**Background**

A maker of small battery lines supplies cell producers who make 18650 and 21700 cells. They need an automatic winding machine that turns continuous electrode and separator strips into finished, taped jelly rolls, without an operator handling each roll. About 30 machines a year will be built.

**Goals**

- Wind anode, cathode and two separators into rolls 18 to 21 mm across and up to 65 mm long. A roll takes about 0.8 m of strip.
- Tape the tail, leave the centre open, test each roll for shorts at 250 V and remove rejects.
- Make at least 8 rolls a minute.
- Set the tension of each strip between 2 and 8 N.
- Correct electrodes that wander 8 mm either way. The separators must cover both electrode edges.
- Deliver rolls at the left end, at least 450 mm beyond the machine's side.
- Change between the two cell sizes within 45 minutes.
- Keep cutting dust out of the rolls.

**Constraints**

- Electrodes are 60 mm wide. Their tabs are already welded on and stand out 18 mm beyond one edge, to the front on the cathode and to the rear on the anode. Separators are 65 mm wide, tape 50 mm.
- All reels have 76.2 mm cores. Largest reels: electrode 400 mm and 30 kg, separator 300 mm, tape 150 mm.
- Supplies: 220 V single phase, 50 Hz, fused at 50 A; compressed air at 5 to 7 bar through a G1/2 connection.
- Space with doors shut: 3.4 m long, 1.8 m deep, 2.4 m high. Mass at most 3,500 kg.
- It must roll over a level floor to its place and then stand level.
- It works in a clean, dry room.
- Moving, hot and live parts must be out of reach during automatic running.

# The design

**What one roll demands**

Eight rolls a minute leaves 7.5 s for each. The slowest reel is a nearly empty one: at 150 rpm a 76.2 mm core gives 0.6 m/s, so 0.8 m takes 1.3 s. The other load cases are:

- Needle torque: four strips at 8 N pull 32 N at 10.5 mm radius, or 0.34 N m.
- Reel overhang: 30 kg, about 300 N, ahead of its bearings.
- Tabs: they reach 48 mm from the strip's middle. I keep a way 106 mm wide clear for them, which leaves 5 mm a side on a strip that runs true.

**Layout and winding**

1. **One upright plate carries every tool.** Laid flat, the same strip path would take 1.5 m of the 1.8 m depth, and 30 kg reels would have to be lifted across it. Upright, reels load from the front and the servo motors sit behind. A 30 kg reel is over the usual 25 kg for one person's lift, so each machine is to come with a lift truck, which isn't modelled yet. Its cradle holds the reel by the rim, which leaves the core free for the chuck, and reaches 550 mm ahead of the truck's mast: 310 mm in over the base to the reel's back, 210 mm for the hot pin's hood, which stands out before the base, and 30 mm to spare. The pendant hangs in front of the right reel and must still be moved out of the truck's way. The plate is S235, 2,100 × 1,512 × 35 mm, about 730 kg after its two windows. It is ground and hard chromed, so it has no paint to shed. Seventeen M12 screws hold it to a welded, stress-relieved frame.

2. **Three stations on a turret.** My motion plan takes 6.5 s. With a single needle it would lose the 0.8 s index but gain 1.8 s of taping and 2.1 s of needle withdrawal. That makes 9.6 s, which is too slow. The turret winds, tapes and unloads at once, with its needles on a 55 mm radius. A roller cam drive indexes it by 120°.

3. **The needle motors stand still.** Motors on the turret would need slip rings, and in line with the spindles they would block the bores through which the needles withdraw. Three concentric shafts therefore drive the spindles through 66:44 gears. A 1.27 N m servo gives about 0.8 N m at the needle after losses, against 0.34 needed.

4. **A split needle, held at both ends.** The slit takes both separators. Each half moves 100 mm, which puts its tip 4 mm behind even the rear tab. One half leaves first and slackens the core, then the other follows; heels on the gripper jaws keep the roll from going with them. The needle is 5 mm tool steel. Unsupported, 32 N acting 36 mm from its root would bend the two halves about 1 mm at the tip in their weak direction, so a rotating bush steadies the tip of the winding needle.

**Strips that stay straight and taut**

5. **The whole unwind slides, not just the reel.** Shifting only a full reel by 8 mm would steer the foil 2.5° over the 180 mm to its first roller. Instead, each electrode's reel, first rollers and dancer ride on a window plate with 10 mm of travel each way, on two rails and a ball screw. An edge sensor stands just after the window.

6. **Air sets the tension.** A spring's force would change as the dancer swings. A 16 mm low-friction cylinder on a 50 mm lever loads a roller 180 mm from the pivot, and two strands share the force. So 2 to 8 N needs about 0.7 to 2.9 bar.

7. **Rollers the tabs can pass.** Guide rollers are 80 mm long. Their front caps are 24 mm across and the pins behind them 20, against 25 for the roller, so tabs run over both.

**Starting and cutting each layer**

8. **Electrode ends are carried, then pushed.** A feeder advances 60 mm, and its driven roller pushes the foil 105 mm further. The left chute then ends 15 mm from the needle's axis. The right one ends 52 mm away, close to where the separators already come together.

9. **The knife floats.** Play in a cylinder's rods would open the cutting gap. Each electrode or tape knife hangs on two pegs while spring plungers hold it on ground cheeks of the fixed blade. Suction holes face the electrode cuts. Separators are cut by a serrated rule between two sponge strips, which lead the teeth by 1 mm and clamp the film first.

**Two diameters and the way out**

10. **Tools stop on the roll.** The wrap presser and tape pad could travel to 8 mm from the axis, and the smallest roll's radius is 9 mm, so they need no resetting. The hot pin does: a smaller roll sits 2.1 mm lower in its cradle, and the pin's slotted riser adjusts 3 mm each way.

11. **An arm feeds a cradled belt.** Rolls pass an aligner, a rounding shoe, the hot pin that opens the core, the short-circuit test and a reject pusher.

**How the pieces are made, at 30 machines a year**

No piece justifies a casting or moulding tool.

- Frame: sawn tube and plasma-cut S235, welded, relieved, then milled where the plate seats.
- Enclosures: laser-cut, folded DC01, powder coated. Trays and cladding are stainless 304.
- Tool carriers, chutes and motor brackets: mostly milled 6061, some of it anodised, with corner radii that suit a cutter.
- Spindle housings and shafts: turned C45 with ground bearing seats. One cartridge serves four reels, the arm and the conveyor, so 180 housings are made a year. A full reel acts 66 mm ahead of the front bearing: 20 N m, or 13 MPa in the 25 mm shaft.
- Needle halves: O1, turned, hardened and ground round, then wire cut.
- Gripper jaws: milled acetal, which is kind to the separator.
- Reel covers: acrylic, laser cut and bent hot.

**Bought parts**

Servos, gearboxes, the cam drive, rails, ball screws, bearings, valves and electrics are bought. One roller type fills 46 fixed and 4 dancer positions. Nineteen twin-rod cylinders come in four strokes.

**Order of assembly**

1. Weld and machine the frame; fit castors, feet and main plate.
2. Fit the winding head, its rear stand, motors and belts.
3. Add the feeders and the tools round the turret.
4. Add window plates, spindles, dancers and rollers.
5. Fit the tip support, arm, conveyor and its stations, then the gathering roller.
6. Fit valves, blower, instruments, cabinet, housing and pendant.
7. Fit guards and reel covers; wire, pipe and thread.

**Check against the brief**

| Target | Verdict |
|---|---|
| Rolls 18 to 21 mm, to 65 mm long | Tool travel covers both diameters; roll quality to be tested |
| Taping, open centre, short test, rejects | Stations provided; to be tested |
| 8 rolls a minute | To be tested; the plan's 6.5 s gives 9 |
| Tension 2 to 8 N | To be tested; friction and the dancer's weight matter most at 2 N |
| Wander of 8 mm | Travel is enough, at 10 mm each way; the correction is to be tested |
| Separator covers both edges | To be tested; the margin is 2.5 mm a side |
| Delivery 450 mm beyond the side | Met: a roll's last stop before the belt turns down is 505 mm out |
| Size change in 45 minutes | To be tested |
| Dust kept out | To be tested |
| Clean, dry room | Not shown. The buyer's particle limit and dew point have to be asked for, and the belts, greases and blower exhaust checked against them |
| Tabs, cores and largest reels | Reels fit; the tightest gap is about 7 mm, tape reel to tape-pad cylinder. Tab passage is **missed** at full wander: a tab then reaches 48 + 8 = 56 mm from its window's middle, and the electrode dancers' frames leave 53 mm. Both frames must be widened before release, then tested |
| Electrical supply | Met by the load list: 29 + 2.5 = 31.5 A, against the 50 A fuse |
| Air at 5 to 7 bar, G1/2 | Port provided. At 5 bar a twin cylinder pushes with 200 N, against an estimated 120 N at most; to be tested |
| Space | 3.05 × 1.55 × 2.11 m as drawn, with the belt fully tensioned and the pendant at its worst angle; to be checked again with the front guard, belt cover and moved pendant |
| 3,500 kg | Estimated at 3,000 kg; to be weighed |
| Rolls to its place, stands level | The castors average 7.4 kN, but uneven weight could leave the load on three. These should be able to carry the allowed 3,500 kg, 34.3 / 3 = 11.4 kN each. That is too much for 8 kN castors, so they are 12 kN ones, with wheels 58 mm wide. On the feet they hang 3 mm clear; rolling and standing level are to be tested |
| Moving tools, heat and voltage out of reach | **Missed** |

The last line is my main trade-off. The hot pin has a hood, the test probes a guard, and the rear doors have safety switches. A second emergency stop is on the left side, 0.94 m up, because the pendant's is over 2 m from the belt's end. The winding area is open for threading. Before release it needs an interlocked front guard, and the belt a cover beyond the left side, open only for the rolls. Three things have to be worked out: the guard's doors and their switches, with room for threading, the reel covers and the lift truck; a place for the pendant that blocks neither these doors nor a reel; and an opening in the belt cover that passes a roll, 97 mm long over its tabs, but keeps hands out, which depends on how the buyer takes the rolls away. The model doesn't have the front guard, the belt cover or the pendant's new place yet. The sponge strips are wear parts, to be renewed with the separator rule.

design.py (build123d, millimetres) builds the pieces and their assembly, and ends with product, the parts list, where each made piece names the folder of its shop programs. Its other words: bodies: what moves as one, the first standing still; joins: how the copies of a body hold; joints: a tree, each at 0 in the pose drawn; stops: copies that meet at the end of a range; loops: pins that close a linkage; couples: gears, screws, belts and cables; followers: pushed along until they touch; order: each copy with the way it comes from, and how far; show: about six seconds of the product at work; bends: pressed aside as the other moves; carries: the load of its use; yearly: how many are made in a year; spec: the ratings, loads, sizes and flows of such a product; drives: what moves each axis; tools: tool points with their payload; harnesses: wires and cables with their ends, holds and runs, cut to length. Part 1 of 10:

FILE: design.py
"""Automatic winder for the jelly rolls of 18650 and 21700 cells, 18 to 21 across.

Sizes and shared features come first, then each module with its pieces (make_...) and their fitting (fit_...),
then the order of assembly and the product.
On the main plate a place is (x, z); "out" is the distance before the plate's face, y = 0.
A piece that stands on the plate has its own z pointing out.
"""

import math
from collections import defaultdict, namedtuple
from contextlib import contextmanager

from build123d import *


# Base, main plate and rear housing
PLATE_W, PLATE_TOP = 2100, 1720
PLATE_T = 35
MID_X = PLATE_W / 2
BASE_FRONT, BASE_REAR = -398, 650
BASE_DEPTH = BASE_REAR - BASE_FRONT
DECK_TOP = 208
DECK_T = 30
SHEET, THIN_SHEET = 2, 1.5
SIDE_BEAM = (110, 90, 8)  # width, height, wall
CROSS_BEAM = (80, 40, 5)
CROSS_BEAM_Y = (-358, 20, 320, 610)
BEAM_TOP = DECK_TOP - DECK_T
BEAM_BOTTOM = BEAM_TOP - SIDE_BEAM[1]
SKIRT_BOTTOM = 135
FOOT_Y, CASTOR_Y = (-355, 605), (-235, 485)
FOOT_PAD_T = 12
CASTOR_H, CASTOR_WHEEL, CASTOR_TRAIL = 85, 65, 22
UPRIGHT_T, UPRIGHT_NECK = 50, 150
UPRIGHT_EDGE = ((560, DECK_TOP), (560, 320), (440, 1260), (UPRIGHT_NECK, 1360, 40))  # y, z
UPRIGHT_BOLT_Z, LIFT_BOLT_Z = (290, 680, 1000, 1360), 1690
FIXTURE_HOLES = 56  # a pair of M8 about each bolt, for the fixture that sets the plate plumb
FOOT_BAR = (60, 110)
FOOT_BAR_BOLT_X = (350, 700, 1100, 1400, 1820)
LIFT_BLOCK_W, LIFT_BLOCK_TOP = 100, 1745
EYE_X, EYE_Y, EYE_TURN = 50, 75, -45
EYE_PAD_X, EYE_PAD = 40, (60, 44, 30)
RAIL_TOP = 1658
POST = (60, 60, 5)
POST_Y = BASE_REAR - POST[0] / 2
POST_TOP = RAIL_TOP - POST[1]
FRONT_RAIL = (40, 40, 5)
FRONT_RAIL_Y = UPRIGHT_NECK - FRONT_RAIL[0] / 2
ROOF_RAIL_X, ROOF_SCREW_X, PANEL_LIP = 700, (200, 1050, 1900), 20
ROOF_HOLE = 6.5  # wide, for the scatter of the welded frame
SIDE_FAN = (465, 1468)  # y, z
FAN_CUT, FAN_LATCH = 177, 40
HATCH_Y, HATCH_Z = 225, (785, 1095)
HATCH, HATCH_OPENING = (300, 230), (230, 170)
SIDE_STOP = (150, 940)  # y, z of the emergency stop on the left side
DOOR_GAP, DOOR_DEPTH = 3, 20
REAR_DOOR = (985, 1384)
BAY_X = POST[0] + DOOR_GAP + REAR_DOOR[0] / 2
HINGE_RISE, HINGE_LEN, HINGE_INSET = 6, 80, 180
REAR_DOOR_SWING, CABINET_DOOR_SWING = (188, 180), 202
LOCK_DROP = 45
DOOR_STOP = (30, 5)
DUCT_X, DUCT_SECTION, DUCT_FLANGE = (190, 1990), (30, 42), 20
PLATE_DOWEL_Z, PLATE_DOWEL = 500, (10, 40)
SLING_X, DECK_SLING_Y = 550, (-300, 540)
AIR_INLET_X, AIR_INLET_REACH = 1960, 70
AIR_PORT, AIR_RISER = (AIR_INLET_X, BASE_REAR, DECK_TOP - DECK_T / 2), (AIR_INLET_X, BASE_REAR - AIR_INLET_REACH, DECK_TOP)
EARTH_Z, EARTH_INSET, EARTH_COLLAR = 520, 60, 6

# Cabinet
CABINET_W, CABINET_Z = 300, (220, 1740)
CABINET_H = CABINET_Z[1] - CABINET_Z[0]
CABINET_RETURN, GASKET = 15, (12, 4.5)
CABINET_DOOR = (BASE_REAR - 2 * (CABINET_RETURN + DOOR_GAP), CABINET_H - 2 * (SHEET + DOOR_GAP))
CABINET_BUTTON_X, CABINET_BUTTON_Z = (128, 202), 1002
CABINET_FAN_Z = -520  # from the door's middle
ISOLATOR_AT = (235, 1650)  # on the back
TOWER_AT, TOWER_BASE, TOWER_SEGMENT = (152, 100), 190, 60
BACKPLATE_Y, BACKPLATE_Z, BACKPLATE_RISE = 328, 1040, 20
BACKPLATE = (580, 1260, 3)
CABLE_PORT, SIGNAL_PORT = (235, 345, 80), (95, 360, 64)  # y, z, across
SUPPLY_GLAND_AT = (200, 560)
DIN_ROWS, DRIVE_ROWS, DUCT_ROWS = (505, 290, -520), (40, -240), (610, 405, 185, -115, -405)
ROW_LEN, DRIVE_PITCH, DRIVES_IN_ROW = 460, 105, (4, 3)
DUCT, DUCT_SLOTS = (40, 60), (18, 25)  # width and depth; number and pitch
DRIVE_CASE, DRIVE_OUTLETS, BUS_SOCKET = (85, 144, 160), (100, 130), (40, 20, 163)
SUPPLY_CABLE_D = 21

# Ways of the cables and hoses
TIE_RAIL, TIE_RAIL_Y, TIE_RAIL_Z, RISER_X = (20, 6), 135, (350, 1585), 700
TIE_PITCH, TIE_TURN = 175, 125  # from tie to tie, and from a corner
CABINET_RAILS = ((80, 21), (140, 629), (200, 629))  # x, y: for signals, motors and the supply
SCREEN_RAIL, SCREEN_ROWS = (440, 85, 14, 12), (155, -145, -435)  # span, rise, foot, width
STAND_TIE, ROOF_GROMMETS, GROMMET = (20, -380), ((420, 75), (300, 75)), (34, 40)
LEAD_HOLE, LOOM_HOLE = 13, 18
STATION_HOLE, ARM_HOLE, PRESSER_HOLE = (435, 705), (660, 745), (800, 835)
FEEDER_HOLES, CUTTER_HOLE, TIP_HOLE, VACUUM_HOLE = ((210, 135), (270, 135)), (1345, 685), (1218, 876), (1070, 530)
GATHER_HOLE, JET_HOLE, FEED_LEAD_HOLE, FEED_LEAD_TIE = (1425, 740), (1085, 570), 88, (316, 64)
VALVES, VALVE_PITCH = {"Valve island": 11, "Valve bank": 2}, 19
ISLAND_END = VALVES["Valve island"] * VALVE_PITCH / 2 + 15
BLOWER_INLET, BLOWER_ROWS = (150, -48, 38), 17
PROBE_LEAD_HOLE, END_LEAD_HOLE, HEATER_LEAD_HOLE = (358, 630), (150, 470), (440, 335)
TIE_MOUNT, TIE_MOUNT_STUD = (14, 10, 6), (4, 6)
PLATE_TIES = {"arm": (560, 675, 0), "left feeder": (730, 875, 90), "right feeder": (1310, 733, 90), "tape pad": (1220, 530, 180)}  # x, z, way
WINDOW_TIE, PANEL_TIE, DOOR_TIE, END_LEAD_TIES = (170, 1427), (35, 20), (480, 480), (-120, -260, -400)
REAR_PORTS = {"Presser regulator": {"in": (11, 10), "out": (-11, 10)}, "Valve bank": {"supply": (-15, 20)}}
PORT_STEM, BREAKOUT = PLATE_T + 6, 40
FITTING_LEN, FITTING_BORE, TUBE_STOP = 26, 8, 18

# Strips and idlers
WEB = 120  # middle of every strip, out
ELECTRODE_W, SEPARATOR_W, TAPE_W = 60, 65, 50
TAB_WAY = 106  # kept clear about the web line from reel to needle, for the tabs that come welded on the electrodes
TAB_SPANS = (0, 11, -1)  # the free spans on which an electrode has a tab
STRIP_T = 0.2  # separator and tape as thick as the electrodes
STRIP_LIFT = 0.15  # from a roller's skin to the strip's middle
CORE_D = 76.2  # 3 inch reel core
ROLL_D, SMALLEST_ROLL_D = 21, 18
PRESSED_TO = SMALLEST_ROLL_D / 2 - 1  # from the roll's axis: where the strokes of the wrap presser and the tape pad would end
ROLLER_D, WHEEL_D, ROLLER_LEN = 25, 40, 80
ROLLER_BACK, ROLLER_FRONT = WEB - ROLLER_LEN / 2, WEB + ROLLER_LEN / 2
ON_ROLLER = ROLLER_D / 2 + STRIP_LIFT
STUD_D, STUD_LEN, FLATS_OUT = 10, 14, (12, 26)
ENCODER_IDLER, ENCODER_RING = 9, (26, 2)  # its number in the threading; bore and thickness
ENCODER_TURN = 110  # its head looks to the side of the wheel that the strip leaves bare
CW, CCW = -1, 1  # the way a strip runs round a roller
ELECTRODE_REEL, LEFT_REEL_D, RIGHT_REEL_D = (310, 1108), 256, 130
UPPER_REEL, LOWER_REEL, SEPARATOR_REEL_D = (910, 1475), (1845, 675), 140
TAPE_REEL, TAPE_REEL_D = (1218, 402), 100
# Rollers in the order of threading: x, z, way round, diameter. The right window mirrors the left.
BEFORE_DANCER = [(183, 1357, CW, ROLLER_D), (228, 1405, CW, ROLLER_D), (290, 1392, CCW, ROLLER_D), (256, 1482, CW, WHEEL_D),
                 (350, 1505, CW, ROLLER_D), (380, 1440, CCW, ROLLER_D), (442, 1484, CW, ROLLER_D), (482, 1495, CW, ROLLER_D),
                 (397, 1363, CCW, WHEEL_D), (474, 1343, CW, ROLLER_D)]
AFTER_DANCER = [(474, 1288, CCW, ROLLER_D), (536, 1227, CW, ROLLER_D), (605, 1181, CCW, ROLLER_D)]
LEFT_APPROACH = [(753, 1196, CCW, ROLLER_D), (741, 1295, CW, ROLLER_D)]
RIGHT_APPROACH = [(1347, 1196, CW, ROLLER_D), (1320, 1340, CCW, ROLLER_D), (1287, 1272, CW, ROLLER_D), (1252, 1314, CCW, ROLLER_D)]
UPPER_BEFORE = [(1103, 1580, CW, ROLLER_D), (1100, 1520, CW, ROLLER_D), (1100, 1410, CCW, ROLLER_D)]
UPPER_AFTER = [(1098, 1340, CCW, ROLLER_D), (1090, 1268, CW, ROLLER_D), (1032, 1240, CCW, ROLLER_D), (1040, 1020, CCW, ROLLER_D),
               (MID_X - ON_ROLLER - STRIP_T / 2, 950, CW, ROLLER_D)]
LOWER_BEFORE = [(1645, 545, CW, ROLLER_D)]
MERGING_IDLER = (MID_X + ON_ROLLER + STRIP_T / 2, 855, CCW, ROLLER_D)  # brings both separators together plumb over the needle
LOWER_AFTER = [(1590, 630, CCW, ROLLER_D), (1590, 815, CCW, ROLLER_D), (1330, 826, CCW, ROLLER_D), (1142, 826, CW, ROLLER_D), MERGING_IDLER]

# Window plates and their edge-guide slides
WINDOW_X, WINDOW_W, WINDOW_Z, WINDOW_GAP = 400, 496, (1009, 1527), 4
GUIDE_TRAVEL = 10  # each way
SADDLE_Z, GUIDE_PLATE_T = 1020, 25
SADDLE, GUIDE_SHELF = (300, 260), (480, 330)
GUIDE_RIB = (240, 250, 20)
GUIDE_RAIL_X, GUIDE_RAIL_Y, GUIDE_BLOCK_Y = 110, 85, 65
GUIDE_SCREW_X, GUIDE_SCREW_Y, GUIDE_NUT = 195, 190, 60
RailSize = namedtuple("RailSize", "length width height waist pitch screw sink top gap block_w block_len steel along across deep")
RAIL_20 = RailSize(160, 20, 17.5, 14.6, 60, 5, 8.5, 30, 4.6, 44, 92.2, 65.2, 50, 32, 6)  # profile rail 20, long block
RAIL_15 = RailSize(150, 15, 10, 12.6, 40, 3, 4.5, 16, 4, 32, 58.8, 43.4, 25, 25, 4)  # miniature rail 15, long block
SHIFTER_RAIL = RAIL_15._replace(length=170)
SCREW_RISE, SCREW_LEN, SCREW_LEAD = 30, 150, 4  # ball screw 12 x 4
SUPPORT_SEAT, MOTOR_SEAT, COUPLING_AT = -12, -86, -72  # along the screw from its shoulder
NUT_BLOCK_LEN = 30
GUIDE_STOP_AT, GUIDE_STOP_D, GUIDE_SWITCH_X = (-55, 200), 20, 60

# Spindle cartridge of the reels, the arm and the conveyor; air chuck
CARTRIDGE_NOSE, CARTRIDGE_FLANGE, CARTRIDGE_PCD = 60, 10, 96
CARTRIDGE_TAIL, CARTRIDGE_D, CARTRIDGE_REAR_BEARING = -60, 82, -20
SHAFT_FACE = CARTRIDGE_NOSE + 6
SHAFT_END = -50
SLEEVE_OUT, CHUCK_END, CHUCK_THREAD = (84, 204), 228, (196, 220)
SLEEVE_D, SLEEVE_BORE, SLEEVE_SPIGOT, SLEEVE_SLIT = 75.5, 62, 61.8, 4  # relaxed
SLEEVE_NECK, LIP_BORE, LIP_LEN = 67, 68.5, 6  # lips on collar and cap stop the sleeve when it has opened to 77
CHUCK_COLLAR_D, STOP_RING_D, STOP_RING_LEN, TAPE_COLLAR_T = 80, 96, 22, 12
TAPE_HUB_D, TAPE_FLANGE_T = 75.8, 5
AIR_CROSS_HOLE = 182

# Dancers: x, z of the pivot, and the lean from hanging plumb
ELECTRODE_DANCER, UPPER_DANCER, LOWER_DANCER = (575, 1492, 6), (1190, 1556, 7), (1497, 758, -6)
DANCER_LEN, DANCER_OUT = 180, (58, 182)
DANCER_NOSE, DANCER_TAIL, DANCER_HOUSING_D = 50, -40, 30
LEVER_LEN, LEVER_T, DANCER_ROD_OUT, DANCER_TRAVEL = 50, 12, -60, 10
YOKE_LEN = 28
LEVER_CAM_D, LEVER_CAM_THROW = 32, 5

# Reel covers, about the reel's axis, open toward +x
COVER_OPEN, COVER_SHUT, COVER_HALF, COVER_CUT = 145, -187, 178, (68, 73)
COVER_DEPTH, COVER_WALL, COVER_DOOR_T = 262, 6, 5
COVER_HINGE_Y, COVER_HINGE_RISE, CLEAT = 70, 3.5, 16
COVER_SWING = (195, 230)  # upper and lower door

# Winding head
TURRET = (MID_X, 760)
NEEDLE_CIRCLE, NEEDLE_D, NEEDLE_TIP, NEEDLE_SLIT = 55, 5, 168, 0.4
STATIONS = (90, -30, 210)  # winding, taping, unloading
NEEDLE_STROKE = 100  # of each half
DRUM_FACE, DRUM_HEAD_D = 10, 162
DRUM_D, DRUM_SHOULDER, DRUM_END = 150, -32, -135
HEAD_PILOT, HEAD_FLANGE_D, HEAD_FLANGE_T, HEAD_PCD = (220, 5), 270, 20, 246
ANVIL_D = 44
SPINDLE_NOSE, SPINDLE_END, SPINDLE_TAIL_D, BAR_D = 70, -215, 18, 13
BAR_FRONT, BAR_SPLIT, BAR_END = 68, -233, -247.5
SHANK = (8, 2.5, 22)
CROSS_PIN_AT = -100
COLLAR_D, COLLAR_T, TRAIL_COLLAR_T, FINGER_T = 32, 8, 9, 6
SHIFTER_CIRCLE, HOOK_ASIDE = 150, 30  # the trail puller stands so many degrees short of the unloading station
INDEX_MODULE, INDEX_TEETH, INDEX_GEAR_OUT = 2, 90, (-157, -137)
INDEXER_DROP, INDEXER_FACE = INDEX_MODULE * INDEX_TEETH, -167
SUN_TEETH, NEEDLE_TEETH, GEAR_W = 66, 44, 12  # module 1
SUN_OUT, SUN_SHAFT_D = (-160, -176, -192), (12, 20, 30)
PULLEY_OUT, PULLEY_LEN, PULLEY_TEETH, PULLEY_D = (-427, -401, -377), 22, 36, 56.16  # HTD 5M
NEEDLE_MOTOR_CIRCLE, NEEDLE_MOTOR_TURN, NEEDLE_MOTOR_BACK = 135, (90, 0, 180), 34
NEEDLE_SOCKET_TURN = (0, 180, 0)  # the cables leave clear of the belts
STAND_OUT, STAND_T, STAND_HALF, STAND_TOP = -355, 20, 200, 185
STAND_BACK = STAND_OUT - STAND_T
TIE_BAR_AT = (165, 150)
TIP_POST, TIP_POST_D, TIP_ARM_OUT, TIP_STROKE = (1218, 847), 30, (190, 202), 10
TIP_BUSH_OUT, TIP_BEARINGS_OUT, TIP_HOUSING_D = 160, (172, 182), 20
NEEDLE_ROOT, NEEDLE_FLARE = (10, 16), (0.8, 6)  # across and length of the root's cone; depth and length of the slit's lead-in
NEEDLE_SCREW_OUT, NEEDLE_KEY_HOLE = BAR_FRONT - SHANK[2] / 2, 7.5

# Electrode feeders, measured up the strip from the winding needle
FEEDER_LEAN = {"left": 25, "right": -20}
FEEDER_ENTRY = {"left": 467, "right": 458}
FEED_STROKE = 60
CHUTE_TIP, CHUTE_END, CHUTE_T, CHUTE_FACE = {"left": 75, "right": 110}, 363, 10, -0.3
SHEAR_AT, NIP_AT, FEEDER_TOOL_Y, FEEDER_SENSOR_AT = 165, 378, 29, 420
FEEDER_RAIL_AT, FEEDER_RAIL_Y = 240, 24
FEEDER_SCREW_AT, FEEDER_SCREW_Y, FEEDER_NUT = 400, 55, 40
NUT_ARM_AT = FEEDER_SCREW_AT - FEEDER_NUT - 10 - NUT_BLOCK_LEN / 2
CARRIAGE_T = 12
CARRIAGE_TOP = RAIL_15.top + CARRIAGE_T

# Twin-rod cylinders of bore 16, about the middle of the tool face with the rods in
TWIN_W, TWIN_T, TWIN_PLATE, TWIN_NECK, TWIN_DEAD = 54, 22, 8, 15, 53
TWIN_RODS, TWIN_TOOL_HOLES, TWIN_EDGE_HOLES = 24, 42, (-45, 14.5)
POST_FOOT, POST_HOLES = (80, 10), 60
PRESSER_D, PRESSER_LEN, PRESSER_REACH, PRESSER_STROKE = 12, 66, 22, 50
BLADE_REACH, TAPE_PAD_H, SHORT_STROKE, LONG_STROKE = 24, 30, 10, 100
CUTTER_AT, BLADE_Y = (1194, 768), (-9, -5)
GATHER_DROP = 18  # the gathering roller lies so far under the winding needle
KNIFE_RAKE = 2  # degrees
TAPE_TURN, TAPE_KNIFE_Y = 96, -36

# Unloading arm, conveyor and its stations
ROLL_LEN, TAB_LEN, TAB_DROP, TAB_W, TAB_T = 65, 16, 6, 4, 0.3
ARM_PIVOT, ARM_REACH, ARM_STROKE, ARM_FACE = (775, 705), 229, 50, 60
ARM_PLATE_T, ADAPTER_T, GRIPPER_LEN, JAW_STROKE = 12, 10, 70, 5
JAW_SPARE, JAW_HEEL = 2, 6.5  # stroke that is left on the largest roll; the stripping heel from the roll's axis
HEEL_LIP = (4.2, 3)  # from the roll's axis, 0.2 clear of the needle on the smallest roll; its thickness
JAW_AT = ARM_REACH - ARM_STROKE - ARM_FACE - ADAPTER_T - GRIPPER_LEN
ROLL_Z = ARM_PIVOT[1] - ARM_REACH
BELT_Z, BELT_TAIL, BELT_HEAD = 415, -560, 800
BELT_PULLEY_D, BELT_TEETH, BELT_PITCH, BELT_GROOVE = 59.8, 24, 8, 5.2  # HTD 8M
BELT_T, BELT_TOOTH, BELT_OUT = 3.1, 3.4, (72, 172)
BELT_R = BELT_PULLEY_D / 2 + BELT_T
CRADLE_PITCH, CRADLES, CRADLE = 7 * BELT_PITCH, 52, (40, 24, 30)
LOADED_CRADLES = (1, 2, 3, 4, 5, 6, 7, 9, 10, 11, 12, 13, 14, 15)
ALIGN_X, TAB_X, PIN_X, TEST_X, REJECT_X = (ARM_PIVOT[0] - k * CRADLE_PITCH for k in (2, 4, 5, 7, 8))
CONVEYOR_RAIL_Z, CONVEYOR_RAIL_T, BED_OUT, BED_T = (-22, BELT_PULLEY_D / 2 - BELT_TOOTH), 10, (70, 174), 16
BED_X, BACK_RAIL_X, LONG_RAIL_X, SHORT_RAIL_X = (-510, 750), (-590, 660), (-520, 272), (274, 760)
SPACER_X, SPACER_HOLES, SPACER_DROP = (75, 600), 70, -6
BED_SCREW_X = (-470, -120, 200, 430, 640)
TAKE_UP, PULLEY_SCREW_OUT = 28, (95, 150)
END_SENSOR_AT, FENCE_X, FENCE_H, FENCE_R = (-545, 485), (-90, 205), 75, 10
FENCE_STRIP, FENCE_SCREWS = (40, 3), (4, 80)  # height, thickness; number, pitch
SPARE_HOLES = ((86, 517), (98, 517))  # M3, for a sensor of the next machine
STATION_STROKE = 25
STATION_PLATE_AT, STATION_PLATE = (520, 615), (140, 170)
CLAMP_FACE_Z, TAB_FACE_Z, PROBE_FACE_Z, ALIGNER_Z = 528, 590, 535, 523
SHOE_SPARE = 5  # stroke that is left on the largest roll; the smallest takes 4.2 of it
TAB_ANVIL_Z, TAB_ANVIL = ROLL_Z - TAB_DROP - TAB_T, (36, 21)  # length along the belt, reach from the rail's middle
PROBE_TRAVEL, PROBE_PRESS, PROBE_BARREL, PROBE_SEAT = 5, 3, 30, 5.9
PROBE_LEN = PROBE_FACE_Z - STATION_STROKE - TAB_ANVIL_Z + PROBE_PRESS
PIN_BEAM, PIN_BEAM_TOP = (60, 50, 575), 350
BEAM_RELIEF = (60, 16)  # for the cradles of the sagging return run
PIN_FACE_OUT, PIN_LEN, HEATER_LEN, INSULATOR_T = 317, 80, 40, 12
HOOD_W, HOOD_Z, HOOD_OUT, HOOD_R = 140, (355, 560), (215, 610), 15
HOOD_STEP = (455, 450)  # z, out: the sides are cut away below and behind it
BULKHEAD_OUT, HOOD_SCREW_Z = (497, 556), (423, 498)
BIN_X, BIN, BIN_Z = 335, (150, 180, 150), 296
GUARD_X, GUARD_Z, GUARD_OUT = (312, 424), (500, 625), 200
HEAT_BOX_AT, HEAT_BOX = (547, 792), (170, 75, 130)
HEAT_BEZEL_T = 8
HEAT_SWITCH_X, HEAT_LAMP_X, HEAT_METER_X = -54, -13, 42
CRUMB_TRAY_AT, CRUMB_TRAY = (490, -290), (165, 90, 28)

# Fittings on the main plate
DUST_SHELF_X, DUST_SHELF_Z, DUST_SHELF, DUST_SHELF_R = 40, 857, (570, 155), 15
SHELF_SCREW_X, SHELF_SCREW_OUT = (190, 395), 105
SHELF_ARM = (20, 120)
DUST_TRAY_X, DUST_TRAY_Z, DUST_TRAY = 712, 860, (285, 188, 62)
DUST_HEAD_ALONG = 0.6  # of its span
EDGE_SENSOR_ALONG, FIBRE_HEAD_ALONG = 0.37, 0.83
SUCTION_PIPE, SUCTION_NOZZLE, SUCTION_D, SUCTION_OUT = (668, 945), (1028, 648), 22, 209
SUCTION_SAG, HOSE_BENDS = ((672, 850), (705, 780), (790, 720)), (42, 160, 160, 300, 42)
HOSE_RIB, HOSE_RIB_PITCH = (25, 4), 8
TAB_SENSORS = ((303, 1474), (335, 1358))  # on the left window plate
AMPLIFIERS = ((708, 1012), (1372, 1012))
REGULATORS = ((1271, 1665, 0), (1378, 1665, 0), (1601, 385, 180), (1711, 385, 180))
PRESSER_REGULATOR, VALVE_BANKS = (953, 320), ((815, 312, 0), (890, 540, -55))
IONISERS = ((1068, 1135), (1645, 740))
BUTTON_BOX_AT, BUTTON_BOX = (100, 1310), (50, 70, 42)
MONITOR_X, MONITOR_Z, MONITOR, MONITOR_STALK = (1582, 1825), 1620, (150, 95, 52), 50
TESTER_X, TESTER_SHELF_Z, TESTER_SHELF = 337, 1705, (388, 405, 3)
TESTER, TESTER_FOOT, TESTER_FRONT = (300, 330, 100), 20, -392
TESTER_STRAP_Y = -155
VALVE_ISLANDS, AIR_UNIT, BLOWER_AT = ((220, 600), (1560, 560)), (1900, 510), (420, 400)

# Pendant
ARM_X, ARM_Z, ARM_Y = 1738, 1842, (-622, 520)
ARM_TUBE = (60, 60, 4)
ELBOW_W, ELBOW_REACH, ELBOW_DROP, SOCKET = 76, 118, 97, 50
ARM_SOCKET_Z = ARM_Z - ELBOW_DROP + SOCKET
PEDESTAL_T = 10
ARM_PROP_Y, ARM_PAD_Z, ARM_PAD_T = 130, 1782, 8
PROP_THREAD = (12, 1)
PENDANT, PENDANT_Z, PENDANT_TURN, PENDANT_CORNER = (460, 344, 190), 1316, 7, 45
PENDANT_TOP = PENDANT_Z + PENDANT[1] / 2
PENDANT_PLATE, PENDANT_PLATE_T, PENDANT_RECESS = [size - 2 * PENDANT_CORNER - 1 for size in PENDANT[:2]], 3, 6
SWIVEL_H = 117
PANEL_X, PANEL, PANEL_CUT = -35, (275, 215), (260, 200)
PENDANT_BUTTON_X, PENDANT_BUTTON_Z = 148, (84, 28, -28, -84)
HANDLE_HALF, HANDLE_DROP, HANDLE_D = 165, 48, 18

# Standard parts
PITCH = {3: 0.5, 4: 0.7, 5: 0.8, 6: 1, 8: 1.25, 10: 1.5, 12: 1.75, 16: 2, 20: 2.5, 24: 3}
CLEARANCE = {3: 3.4, 4: 4.5, 5: 5.5, 6: 6.6, 8: 9, 10: 11, 12: 13.5}
CAP_HEAD = {3: (5.5, 2.5), 4: (7, 3), 5: (8.5, 4), 6: (10, 5), 8: (13, 6), 10: (16, 8), 12: (18, 10)}  # ISO 4762: head, key
SMALL_KEY = {3: 2, 4: 2.5, 5: 3, 6: 4}  # ISO 7380 and 10642
COUNTERBORE = {3: 6.5, 4: 8, 5: 10, 6: 11, 8: 15, 10: 18, 12: 20}
LENGTHS = (5, 6, 8, 10, 12, 16, 20, 25, 30, 35, 40, 45, 50, 55, 60, 70, 80)
BEARINGS = {"686": (6, 13, 5), "688": (8, 16, 5), "6900": (10, 22, 6), "6001": (12, 28, 8), "6002": (15, 32, 9), "6804": (20, 32, 7),
            "6005": (25, 47, 12), "6006": (30, 55, 13), "6830": (150, 190, 20)}  # bore, outside, width
PRESS, SHRINK, SLIP = 0.03, 0.09, 0.04  # on the shaft; a shrink fit goes on warm
RING_FIT = 0.01  # how tight a ball bearing sits: k5 on the shaft, M7 in the housing
DOWEL_FIT = 0.02  # a pressed dowel's hole is reamed so much under size
BACKLASH = 0.06  # of each gear, in modules
PIPE_THREAD = {"G3/8": (16.66, 1.337), "G1/2": (20.96, 1.814)}  # ISO 228: across, pitch
SENSOR_THREAD, SENSOR_GAP = (12, 1), 2  # IEC 60947-5-2, barrel M12
MOTOR_SOCKET = (36, 9)  # M17: from the motor's back, above its side
MOTOR_CASE = {"Gearmotor": (60, -198), "Needle servo": (60, -100), "Small servo": (40, -112)}  # square, back from the flange

# Locks, further sizes
LOCK_GRIP = DOOR_DEPTH + DOOR_STOP[1] + 0.1

# Ratings of the drives
GEARMOTOR_DRIVE = (24, 55, 900)  # N m rated and peak, degrees a second
SCREW_DRIVE = (450, 1350, 200)  # N rated and peak, mm a second
STEPPER_DRIVE = (0.27, 0.27, 720)  # 21 N and 157 mm a second on a feed roller
ROD_AHEAD, ROUND_FORCE = 22, 121  # N at 6 bar
TWIN_FORCE = 240  # N at 6 bar
AIR_BAR, FULL_REEL_KG = 7, 30  # the highest supply pressure; a cathode reel of 400

# Chucks, idlers and dancers, further sizes
LOCKNUT_END = CARTRIDGE_REAR_BEARING - 11
SPINDLE_JOURNAL = (CARTRIDGE_REAR_BEARING + 2, CARTRIDGE_NOSE)
CHUCK_ARBOR = 26
SLEEVE_ENDS = (SLEEVE_OUT[0] - LIP_LEN, SLEEVE_OUT[1] + LIP_LEN)
CAP_THREAD = (ROLLER_FRONT + 0.1, ROLLER_FRONT + 10)
LEVER_OUT = (DANCER_TAIL - 1 - LEVER_T, DANCER_TAIL - 1)
DANCER_BLOCK = (16, 39)
DANCER_EYE, DANCER_THREAD = 8, (ROLLER_BACK - 0.1, ROLLER_BACK - 11)
DANCER_SHOULDER = 8 - YOKE_LEN - ROD_AHEAD - STATION_STROKE / 2
DANCER_SENSOR_REACH = -DANCER_SHOULDER - LEVER_CAM_D / 2 - SENSOR_GAP

# Winding head, further sizes
STAND_FOOT = (2 * STAND_HALF + 80, 140, 20)
INDEXER_W, INDEXER_SHAFT_D = 150, 25
INDEXER_SOCKET = (INDEXER_W / 2 + 150, -85, (STAND_OUT - INDEXER_FACE) / 2)  # on the end of its motor
SPINDLE_FLAT, COLLAR_FLAT = SPINDLE_TAIL_D / 2 - 0.5, (BAR_D / 2 - 1, (BAR_END + 1.5, BAR_END + COLLAR_T - 1.5))
INDEX_KEYWAY = (8, 15.8)  # DIN 6885, 8 x 7: width, floor from the axis
NEEDLE_NUT_THREAD, GEAR_HUB = (DRUM_END + 1.5, DRUM_END - 9), (30, 10)
PIN_D, PEG_D = 4, 3
FORK_PLAY = 0.2  # each side of the collar
FORK_T = 2 * (FINGER_T + FORK_PLAY) + COLLAR_T
FORK_THROAT = SHIFTER_CIRCLE - NEEDLE_CIRCLE - COLLAR_D / 2 - 2
SHIFTER_BAR_T, SHIFTER_BLOCK_OUT, FORK_LINK = 20, -80, (40, 12)
FORK_BACK = TWIN_T / 2 + SHIFTER_BAR_T + SHIFTER_RAIL.top
FORK_OUT = BAR_END + (COLLAR_T + FORK_T) / 2
TRAIL_COLLAR_OUT, HOOK_T = BAR_SPLIT + FORK_PLAY, 14
HOOK_OUT = TRAIL_COLLAR_OUT + TRAIL_COLLAR_T + FORK_PLAY + FINGER_T
HOUSING_FRONT = HEAD_PILOT[1] - PLATE_T - 0.5
WAIST = 0.2  # a shaft is so much smaller between its bearing seats
DETENT_AT, DETENT_TURN, DETENT_BALL, DETENT_TRAVEL = -150, 45, 2.5, 0.8  # ball plunger M4
DIMPLE = (2, 1)  # across, deep
GEAR_DOWEL, GEAR_DOWEL_AT, ANVIL_DOWEL, ANVIL_DOWEL_AT = (8, 24), (70, 0), (PIN_D, 18), (-14, 0)
INDEX_SWITCH_OUT, INDEX_SWITCH_REACH = -85, (HEAD_PILOT[0] - DRUM_D) / 2 - SENSOR_GAP
BRIDGE_T, BRIDGE_FOOT, BRIDGE_FILLET, BRIDGE_SLOT = 10, 23, 7, 6
NEEDLE_BRIDGE = (70, 64, 50)  # clear span, width, pilot bore
STAND_SLING = (110, 150)
ANVIL_GROOVE = (15, 4)  # floor from the axis, width

# Feeders and tools, further sizes
CHUTE_TOP, GUIDE_COVER, COVER_T = ROLLER_FRONT + 5, (162, 362), 4
CHUTE_GAP, CHUTE_LEAD_IN = 1.2, 1.5
CUT_LINE, CARRIAGE_X, CARRIAGE_W = SHEAR_AT + BLADE_Y[1], (152, 392), 124
CHUTE_BACK = CHUTE_FACE - CHUTE_T
FIXED_BLADE, BLADE_CHEEK = (18, 5), (6, 22)  # along the strip, and height
BLADE_W, TAPE_WAY, TAPE_BLADE_W, TAPE_KNIFE_REACH = TAB_WAY + 16, TAPE_W + 4, TAPE_W + 18, 27
DRIVER_T, DRIVER_PEGS = 9, (5, 24)  # the pegs from the tool face, and apart
KEEPER_GAP, KNIFE_PRESS_AT = 1.5, 16  # behind the knife; from the strip
KEEPER_FACE = BLADE_Y[1] - BLADE_Y[0] + KEEPER_GAP
KNIFE_PLUNGER, KNIFE_BALL = (6, 6), 5
KNIFE_POCKET, CHUTE_EAR = (-5, 8), (138, 184, BLADE_W / 2 + 8)  # from the cut, depth; from, to, reach from the web line
NIP_COVER, NIP_SPARE = 2, 0.8  # the nip roller's rubber; stroke that is left when it meets the feed roller
NIP_TOOL_Y = PRESSER_REACH + PRESSER_D / 2 + SHORT_STROKE - NIP_SPARE - STRIP_LIFT
FEED_PUSH = CUT_LINE - FEED_STROKE + NEEDLE_D  # from the shear to the needle, with the carriage forward
NOSE_COVER_END, NOSE_SCREW_AT, NOSE_LIP = CUT_LINE - KEEPER_FACE, 150, 6
NOSE_BAR, NOSE_GALLERY, NOSE_INLETS = (126, BLADE_W + 10, 24), (137, 13), (5, 16, 10)  # start, width, height; along, height; number, pitch, height
SHEAR_PORT = (725, 950)  # where a shear's suction hose meets the main plate
RULE, RULE_TEETH, RULE_SLOT = (23.8, 1.42, 70), (22, 1.6), (3.2, 1.5)  # height, thickness, length; number, depth; floor, width
RULE_HOLDER, RULE_PAD_W, RULE_PAD_T, RULE_Y = (12, (-6, 18), 76), 8, 16, CUTTER_AT[1] - TURRET[1]
RULE_SEAT = (RULE_Y - RULE[1] / 2, RULE_Y - RULE[1] / 2 + RULE_SLOT[1])
FEED_PLATE = (45, 16, 12.5)  # from the roller's axis: along the chute, beyond it, to each side
TAB_FLOOR = WEB - TAB_WAY / 2 - 1
SENSOR_FOOT, SENSOR_OFFSET = TAB_FLOOR - 10, 26
SENSOR_H = WEB - 10 - SENSOR_FOOT
CHUTE_TAPER_END, KNIFE_BEVEL = 142, 7
FEEDER_SWITCH_AT, FEEDER_SWITCH_REACH = (386, 95), PLATE_T + RAIL_15.top - SENSOR_GAP
TAPE_FEED_Y, TAPE_MOTOR_FACE, TAPE_BRIDGE, TAPE_PIECE = -66, 66, (42, 28, 13), 45
FEED_ROLLER_OUT, FEED_SCREW_OUT = (TAPE_MOTOR_FACE + BRIDGE_T + 1, WEB + TAPE_W / 2 + 5), 84
STRIP_ROLLER_OUT = (TAPE_MOTOR_FACE + BRIDGE_T + 2.5, CHUTE_TOP - BRIDGE_T - 1)
PINCH_D, PINCH_SQUEEZE = 31, 0.3  # the silicone sleeve presses with about 25 N
TAPE_CUT_Y, TAPE_THROAT = TAPE_KNIFE_Y - BLADE_Y[1], 3
TAPE_GUIDE = (8, 12, 34)  # thickness of its shelf and its leg, length of its foot
JET_GALLERY, JETS, JET_SLOPE = (-4, -13), (3, 16), 25  # under the shelf's face, behind the cut; number, pitch; degrees
KEEPER_BAR, KEEPER_FOOT = (12, 15), (48, 78)  # its depth, and its back from the cut; out
PAD_GALLERY, PAD_W, PAD_LEN = (TAPE_PAD_H - 6, 8), 26, TAPE_W + 6
PAD_LIP, PAD_GROOVES = (TAPE_CUT_Y + 6, 6), (4, 8, 0.5)  # reach, thickness; number, pitch, depth
DUST_HEAD_W, DUST_HEAD_FOOT, DUST_HEAD_R = 44, (84, 10), 7

# Discharge, further sizes
ARM_PLATE_OUT = WEB - TWIN_T / 2 - ARM_PLATE_T
PULLEY_FRONT, RAIL_BACK = BED_OUT[1] + CONVEYOR_RAIL_T, BED_OUT[0] - CONVEYOR_RAIL_T
PULLEY_FACE, FLANGE_BORE, FLANGE_DISC = PULLEY_FRONT - 3, 50, (PULLEY_FRONT + 1, PULLEY_FRONT + 5)
TAIL_SHANK, TAIL_FLANGE, TAIL_THREAD, TAIL_FLATS = 16, (40, 5), (RAIL_BACK - 6, RAIL_BACK - 25), (10, 7)
TAIL_BEARINGS = (BED_OUT[0] + TAIL_FLANGE[1] + 1, PULLEY_FACE - BEARINGS["6002"][2])
TAIL_WASHER, ADJUSTER, JACK_LEN = (36, 28, 8), (12, 28, 12), 45  # along the belt, high, thick
ALIGNER_OUT = WEB + ROLL_LEN / 2 + 0.3
PROBE_SPREAD, PROBE_BAR = ROLL_LEN + 1.2 * TAB_LEN, (14, 20)
RISER_H = ROLL_Z - TWIN_T / 2 - PIN_BEAM_TOP
RISER_CHEEK, RISER_SET, RISER_SCREWS = (12, 42), 3, (26, -24)  # it is set so far up or down, to the roll's core
HEAT_FACE = [size - 10 for size in HEAT_BOX[:2]]
HOT_PIN_D, HOT_PIN_STUD, HOT_PIN_COLLAR = NEEDLE_D, (6, 10), (10, 6)

# Instruments and suction, further sizes
HOSE_BORE, HOSE_SEAT, HOSE_GRIP = SUCTION_D - 4, 140, 20

# Reel covers, further sizes
COVER_INSIDE, CLEAT_LEN = COVER_HALF - COVER_WALL, 220

# Pendant, further sizes
SOCKET_W = ARM_TUBE[0] + 0.2
SOCKET_WALL = (ELBOW_W - ARM_TUBE[0]) / 2
ROOF_TOP = RAIL_TOP + SHEET
DROP_LEN = ARM_SOCKET_Z - PENDANT_TOP - SWIVEL_H + SOCKET
CASE_WALL, CASE_TENON, GLASS_GAP = 4, 10, 1
PLATE_SEAT = PENDANT[2] / 2 - PENDANT_RECESS - PENDANT_PLATE_T

STEEL, SHEET_STEEL, C45, ALLOY = "mild steel S235", "steel DC01", "steel C45", "alloy steel 42CrMo4"
STAINLESS, FREE_STAINLESS, ALU = "stainless steel 304", "stainless steel 303", "aluminium 6061-T6"
SHEET_ALU, ACETAL, TOOL_STEEL, CASE_STEEL = "aluminium 5052-H32", "acetal (POM)", "tool steel O1", "case-hardening steel 16MnCr5"
GREY, PALE, BLACK, BRIGHT, POLISHED = "#c3c7c6 paint", "#dde2e4 paint", "#1b1c1f paint", "aluminium", "stainless steel"
ACRYLIC, BRASS, TINTED, BLUE, DYED_BLACK = "acrylic", "brass C360", "#a9a8cc clear", "#1673b8 paint", "#1b1c1f anodised"

PX, NX, PY, NY, PZ, NZ = (1, 0, 0), (-1, 0, 0), (0, 1, 0), (0, -1, 0), (0, 0, 1), (0, 0, -1)
CUT = Mode.SUBTRACT


# ---------------------------------------------------------------- Features

PIECES = {}  # what each piece is made of, or bought as
HOLES = defaultdict(dict)  # each piece's fastening holes, in its own coordinates; the units below fill it
ScrewHole = namedtuple("ScrewHole", "kind at way d depth pitch")  # kind: plain, countersink, tapped or tapped through; way: into the metal


def piece_name(function):
    return function.__name__.removeprefix("make_").replace("_", " ").capitalize()


def made(material, finish, **more):
    """Enters a piece that the shop makes."""
    def enter(function):
        PIECES[piece_name(function)] = {"folder": function.__name__.removeprefix("make_"), "material": material, "finish": finish, **more}
        return function
    return enter


def bought(name, finish=None, grams=None, material="aluminium and steel", **more):
    """Enters a standard part, or with its mass a unit that is sold as such."""
    def enter(function):
        PIECES[piece_name(function)] = {"bought": name, **({"material": material, "finish": finish, "grams": grams} if grams else {}), **more}
        return function
    return enter


def thread(male, d, z0, z1, pitch=None):
    return {"male": male, "d": d, "pitch": pitch or PITCH[d], "from": [0, 0, z0], "to": [0, 0, z1]}


def span(size):
    """A pair is from and to; one number is a centred width."""
    return sorted(size) if isinstance(size, (tuple, list)) else (-size / 2, size / 2)


def around(middle, size):
    return middle - size / 2, middle + size / 2


def polar(radius, angle):
    return radius * math.cos(math.radians(angle)), radius * math.sin(math.radians(angle))


def circle_of(count, across, start=0):
    return [polar(across / 2, start + k * 360 / count) for k in range(count)]


def row_of(count, pitch):
    return [(k - (count - 1) / 2) * pitch for k in range(count)]


def corners(xs, ys):
    return [(x, y) for x in span(xs) for y in span(ys)]


def handed(points, hand):
    return [(p[0], hand * p[1], *p[2:]) for p in points]


def symmetric(side):
    return side + [(-u, *rest) for u, *rest in side[::-1]]


def outline(points):
    """A sketch through corners (u, v) or (u, v, radius)."""
    with BuildSketch(mode=Mode.PRIVATE) as sketch:
        with BuildLine():
            Polyline(*[p[:2] for p in points], close=True)
        make_face()
        for radius in {p[2] for p in points if len(p) > 2 and p[2]}:
            rounded = [Vector(p[:2]) for p in points if p[2:] == (radius,)]
            fillet([v for v in sketch.vertices() if any((Vector(v) - p).length < 1e-4 for p in rounded)], radius)
    return sketch.sketch


def pad(sketch, zs, plane=Plane.XY, mode=Mode.ADD):
    z0, z1 = span(zs)
    extrude(plane.offset(z0) * sketch, z1 - z0, dir=plane.z_dir, mode=mode)


def prism(points, zs, plane=Plane.XY, mode=Mode.ADD):
    pad(outline(points), zs, plane, mode)


def block(xs, ys, zs, mode=Mode.ADD, r=0, plane=Plane.XY):
    """A rectangular pad or pocket along the plane's normal, with corners of radius r."""
    (x0, x1), (y0, y1) = span(xs), span(ys)
    prism([(x0, y0, r), (x1, y0, r), (x1, y1, r), (x0, y1, r)], zs, plane, mode)


def boss(d, zs, spots=((0, 0),), plane=Plane.XY, mode=Mode.ADD):
    z0, z1 = span(zs)
    with Locations(*[plane.location * Pos(u, v, (z0 + z1) / 2) for u, v in spots]):
        Cylinder(d / 2, z1 - z0, mode=mode)


def bore(d, zs, spots=((0, 0),), plane=Plane.XY):
    boss(d, zs, spots, plane, CUT)


def hexagon(flats, zs, mode=Mode.ADD):
    prism(circle_of(6, flats / math.cos(math.radians(30))), zs, mode=mode)


def spanner_flats(across, zs):
    for side in (-1, 1):
        block((side * across / 2, side * across), 2 * across, zs, CUT)


def turned(points, mode=Mode.ADD):
    """Revolves a half section of (diameter, z) or (diameter, z, radius) about z."""
    revolve(Plane.XZ * outline([(p[0] / 2, *p[1:]) for p in points]), Axis.Z, mode=mode)


def stepped(start, *steps, lead=0.5, mode=Mode.ADD, blind=False):
    """A turned shaft or bore from z = start through steps of (diameter, z at its end), with a lead-in at each open end."""
    way = math.copysign(lead, steps[0][1] - start)
    ease = 2 * lead if mode == CUT else -2 * lead
    skin = [p for (d, z), before in zip(steps, (start, *(z for _, z in steps))) for p in ((d, before), (d, z))]
    (d0, z0), (d1, z1) = skin[0], skin[-1]
    end = [(d1, z1)] if blind else [(d1, z1 - way), (d1 + ease, z1)]
    turned([(0, z0), (d0 + ease, z0), (d0, z0 + way), *skin[1:-1], *end, (0, z1)], mode)


def ring_groove(floor, outside, zs):
    z0, z1 = span(zs)
    turned([(floor, z0), (outside, z0), (outside, z1), (floor, z1)], CUT)


def thread_reliefs(piece):
    """Each outside thread of the piece ends in a groove at its shoulder, after DIN 76."""
    for stud in (listed for listed in PIECES[piece]["threads"] if listed["male"]):
        d, pitch, root, tip = stud["d"], stud["pitch"], stud["from"][2], stud["to"][2]
        ring_groove(round(d - 1.5 * pitch, 1), d, (root, root + math.copysign(2 * pitch, tip - root)))


def folded(points, t, zs, plane=Plane.XY, r=None):
    """Bent sheet: one face runs through the points, the thickness lies to its left; r is the inside radius."""
    r, path = r or t, [Vector(p) for p in points]
    ways = [(b - a).normalized() for a, b in zip(path, path[1:])]
    near, far = [], []
    for p, a, b in zip(path, [ways[0], *ways], [*ways, ways[-1]]):
        bend = a.cross(b).Z
        q = p + Vector(-a.Y - b.Y, a.X + b.X) * (t / (1 + a.dot(b)))
        radii = (0, 0) if abs(bend) < 1e-9 else (r + t, r) if bend > 0 else (r, r + t)
        near.append((p.X, p.Y, radii[0]))
        far.append((q.X, q.Y, radii[1]))
    prism(near + far[::-1], zs, plane)


def pan(w, h, depth, t):
    """A sheet on z = 0 with four flanges folded up, relieved at the corners."""
    for across, along, plane in ((w, h, Plane.XZ), (h, w, Plane.YZ)):
        folded([(-across / 2, depth), (-across / 2, 0), (across / 2, 0), (across / 2, depth)], t, along - 4 * t - 1, plane)


def box_tube(section, zs):
    w, h, wall = section
    block(w, h, zs, r=1.5 * wall)
    block(w - 2 * wall, h - 2 * wall, zs, CUT, r=wall / 2)


def slot_sketch(length, d):
    """Round ends about (0, 0) and (length, 0)."""
    with BuildSketch(mode=Mode.PRIVATE) as sketch:
        with Locations((length / 2, 0)):
            SlotCenterToCenter(length, d)
    return sketch.sketch


def gear_sketch(module, teeth):
    """Involute teeth of 20 degrees, the first centred on +x."""
    pitch_r, pressure = module * teeth / 2, math.radians(20)
    base_r, root_r, tip_r = pitch_r * math.cos(pressure), pitch_r - 1.25 * module, pitch_r + module

    def half(radius):
        angle = math.acos(min(base_r / radius, 1))
        return math.degrees((math.pi / 2 - BACKLASH) / teeth + math.tan(pressure) - pressure - math.tan(angle) + angle)

    edges = []
    for k in range(teeth):
        middle = 360 * k / teeth
        rising, falling = ([polar(r, middle + side * half(r)) for r in (root_r, pitch_r, tip_r)] for side in (-1, 1))
        edges += [Edge.make_three_point_arc(*rising), Edge.make_line(rising[2], falling[2]), Edge.make_three_point_arc(*falling[::-1]),
                  Edge.make_line(falling[0], polar(root_r, middle + 360 / teeth - half(root_r)))]
    return Face(Wire(edges))


def tangent(a, b, shift=0):
    """Where a strip leaves roller a and meets roller b; shift moves it to its left."""
    ra, rb = (way * (d / 2 + STRIP_LIFT) for _, _, way, d in (a, b))
    heading = math.atan2(b[1] - a[1], b[0] - a[0]) - math.asin((rb - ra) / math.dist(a[:2], b[:2]))
    left = Vector(-math.sin(heading), math.cos(heading))
    return Vector(a[:2]) + left * (shift - ra), Vector(b[:2]) + left * (shift - rb)


def strip_sketch(path):
    """The edge of a strip that is threaded round the rollers of a path."""
    edges, ends = [], []
    for shift in span(STRIP_T):
        spans = [tangent(a, b, shift) for a, b in zip(path, path[1:])]
        edges += [Edge.make_line(leaves, meets) for leaves, meets in spans]
        edges += [Edge.make_tangent_arc(meets, meets - before, leaves) for (before, meets), (leaves, _) in zip(spans, spans[1:])]
        ends.append((spans[0][0], spans[-1][1]))
    return Face(Wire.combine(edges + [Edge.make_line(a, b) for a, b in zip(*ends)], tol=1e-6)[0])


def screw_holes(piece):
    """Drills, counterbores and taps what HOLES lists for the piece."""
    drills = []
    for kind, at, way, d, depth, pitch in HOLES[piece].values():
        mouth = Plane(at, z_dir=way)
        drills.append(Solid.make_cone(d / 2, d / 2 - depth, depth, mouth) if kind == "countersink" else Solid.make_cylinder(d / 2, depth, mouth))
        if kind == "tapped":
            drills.append(Solid.make_cylinder((d - pitch) / 2, depth + 2 * pitch, mouth))
    if drills:
        add(drills, mode=CUT)


def plain_block(piece, xs, ys, zs, r=0):
    with BuildPart() as bar:
        block(xs, ys, zs, r=r)
        screw_holes(piece)
    return bar.part

def sawn_tube(piece, section, length):
    with BuildPart() as tube:
        box_tube(section, (0, length))
        screw_holes(piece)
    return tube.part


def sheet_pan(piece, size, t=THIN_SHEET):
    with BuildPart() as tray:
        pan(*size, t)
        screw_holes(piece)
    return tray.part


def plain_ring(inside, outside, zs):
    with BuildPart() as ring:
        boss(outside, zs)
        bore(inside, zs)
    return ring.part


# ---------------------------------------------------------------- Threading of the strips

def mirrored(rollers):
    return [(PLATE_W - x, z, -way, d) for x, z, way, d in rollers]


def beside(origin, turn, along, across=0):
    """The place that lies so far along, and to the left of, a line from origin."""
    (ax, az), (bx, bz) = polar(along, turn), polar(across, turn + 90)
    return origin[0] + ax + bx, origin[1] + az + bz


def heading(a, b):
    return math.degrees(math.atan2(b[1] - a[1], b[0] - a[0]))


def dancer_roller(dancer):
    x, z, lean = dancer
    return (*beside((x, z), lean - 90, DANCER_LEN), CW, ROLLER_D)


WINDING, TAPING, UNLOADING = (beside(TURRET, angle, NEEDLE_CIRCLE) for angle in STATIONS)
HAND = {"left": 1, "right": -1}
FEEDER_TURN = {side: 90 + lean for side, lean in FEEDER_LEAN.items()}
# The needle winds clockwise. The cathode is aimed between it and the upper separator; the anode between both separators at the merging idler.
ANODE_OFFSET = ON_ROLLER + STRIP_T + math.dist(WINDING, MERGING_IDLER[:2]) * math.sin(math.radians(heading(WINDING, MERGING_IDLER) - FEEDER_TURN["right"]))
FEEDER_FOOT = {"left": WINDING, "right": beside(WINDING, FEEDER_TURN["right"], 0, ANODE_OFFSET)}
ENTRY = {side: (*beside(FEEDER_FOOT[side], FEEDER_TURN[side], FEEDER_ENTRY[side], hand * ON_ROLLER), CW * hand, ROLLER_D) for side, hand in HAND.items()}
CUT_END = {side: (*beside(FEEDER_FOOT[side], FEEDER_TURN[side], CUT_LINE + 0.5), 0, 0) for side in HAND}
IN_WINDOW = [*BEFORE_DANCER, dancer_roller(ELECTRODE_DANCER), *AFTER_DANCER]
LEFT_PATH = [(*ELECTRODE_REEL, CCW, LEFT_REEL_D), *IN_WINDOW, *LEFT_APPROACH, ENTRY["left"], CUT_END["left"]]
RIGHT_PATH = [*mirrored([(*ELECTRODE_REEL, CCW, RIGHT_REEL_D), *IN_WINDOW]), *RIGHT_APPROACH, ENTRY["right"], CUT_END["right"]]
UPPER_PATH = [(*UPPER_REEL, CW, SEPARATOR_REEL_D), *UPPER_BEFORE, dancer_roller(UPPER_DANCER), *UPPER_AFTER, (WINDING[0] - STRIP_T / 2, WINDING[1] + 4, 0, 0)]
LOWER_PATH = [(*LOWER_REEL, CCW, SEPARATOR_REEL_D), *LOWER_BEFORE, dancer_roller(LOWER_DANCER), *LOWER_AFTER, (WINDING[0] + STRIP_T / 2, WINDING[1] + 4, 0, 0)]
TAPE_LINE = -PRESSED_TO - LONG_STROKE  # below the taping needle
TAPE_IDLER = (*beside(TAPING, TAPE_TURN, -215, -66), CW, ROLLER_D)
TAPE_FEED = (*beside(TAPING, TAPE_TURN, TAPE_LINE - ON_ROLLER, TAPE_FEED_Y), CCW, ROLLER_D)
TAPE_PINCH = (*beside(TAPE_FEED, TAPE_TURN, (ROLLER_D + PINCH_D) / 2 - PINCH_SQUEEZE), CW, ROLLER_D)
TAPE_PATH = [(*TAPE_REEL, CW, TAPE_REEL_D), TAPE_IDLER, TAPE_FEED, (*beside(TAPING, TAPE_TURN, TAPE_LINE, TAPE_CUT_Y - 0.5), 0, 0)]
WINDOW_AT = {"left": WINDOW_X, "right": PLATE_W - WINDOW_X}
TIP_ARM_LEN = math.dist(TIP_POST, WINDING)


# ---------------------------------------------------------------- Standard parts

def make_cap_screw(d, length):  # ISO 4762
    head, key = CAP_HEAD[d]
    with BuildPart() as screw:
        stepped(-length, (d, 0), (head, d), lead=0.1 * d)
        hexagon(key, (0.45 * d, d), CUT)
    return screw.part


def make_button_screw(d, length):  # ISO 7380
    with BuildPart() as screw:
        turned([(0, -length), (0.8 * d, -length), (d, 0.1 * d - length), (d, 0), (1.9 * d, 0), (1.9 * d, 0.1 * d), (1.5 * d, 0.35 * d),
                (0.8 * d, 0.55 * d), (0, 0.55 * d)])
        hexagon(SMALL_KEY[d], (0.15 * d, d), CUT)
    return screw.part


def make_countersunk_screw(d, length):  # ISO 10642
    with BuildPart() as screw:
        turned([(0, -length), (0.8 * d, -length), (d, 0.1 * d - length), (d, -0.62 * d), (2.24 * d, 0), (0, 0)])
        hexagon(SMALL_KEY[d], (-0.4 * d, 0), CUT)
    return screw.part


def make_set_screw(d, length):  # ISO 4026
    with BuildPart() as screw:
        stepped(-length, (d, 0), lead=0.12 * d)
        hexagon(d / 2, (-0.4 * d, 0), CUT)
    return screw.part


def make_bearing(number, ring=""):
    """A sealed ball bearing: whole, or its inner or outer ring."""
    inside, outside, width = BEARINGS[number]
    race = inside + 0.32 * (outside - inside)
    return plain_ring(race + 0.2 if ring == "outer" else inside, race if ring == "inner" else outside, (0, width))


def dowel(d, length):
    with BuildPart() as pin:
        stepped(0, (d, length), lead=0.3)
    return pin.part


def plain_nut(d, flats, height):
    with BuildPart() as nut:
        hexagon(flats, (0, height))
        bore(d, (0, height))
    return nut.part


def barrel_sensor(reach):
    """Its sensing face lies on z = 0, its locknut so far behind."""
    with BuildPart() as sensor:
        stepped(-70, (11, -58), (SENSOR_THREAD[0], -5), (10.5, 0))
        hexagon(17, (-reach - 4, -reach))
    return sensor.part
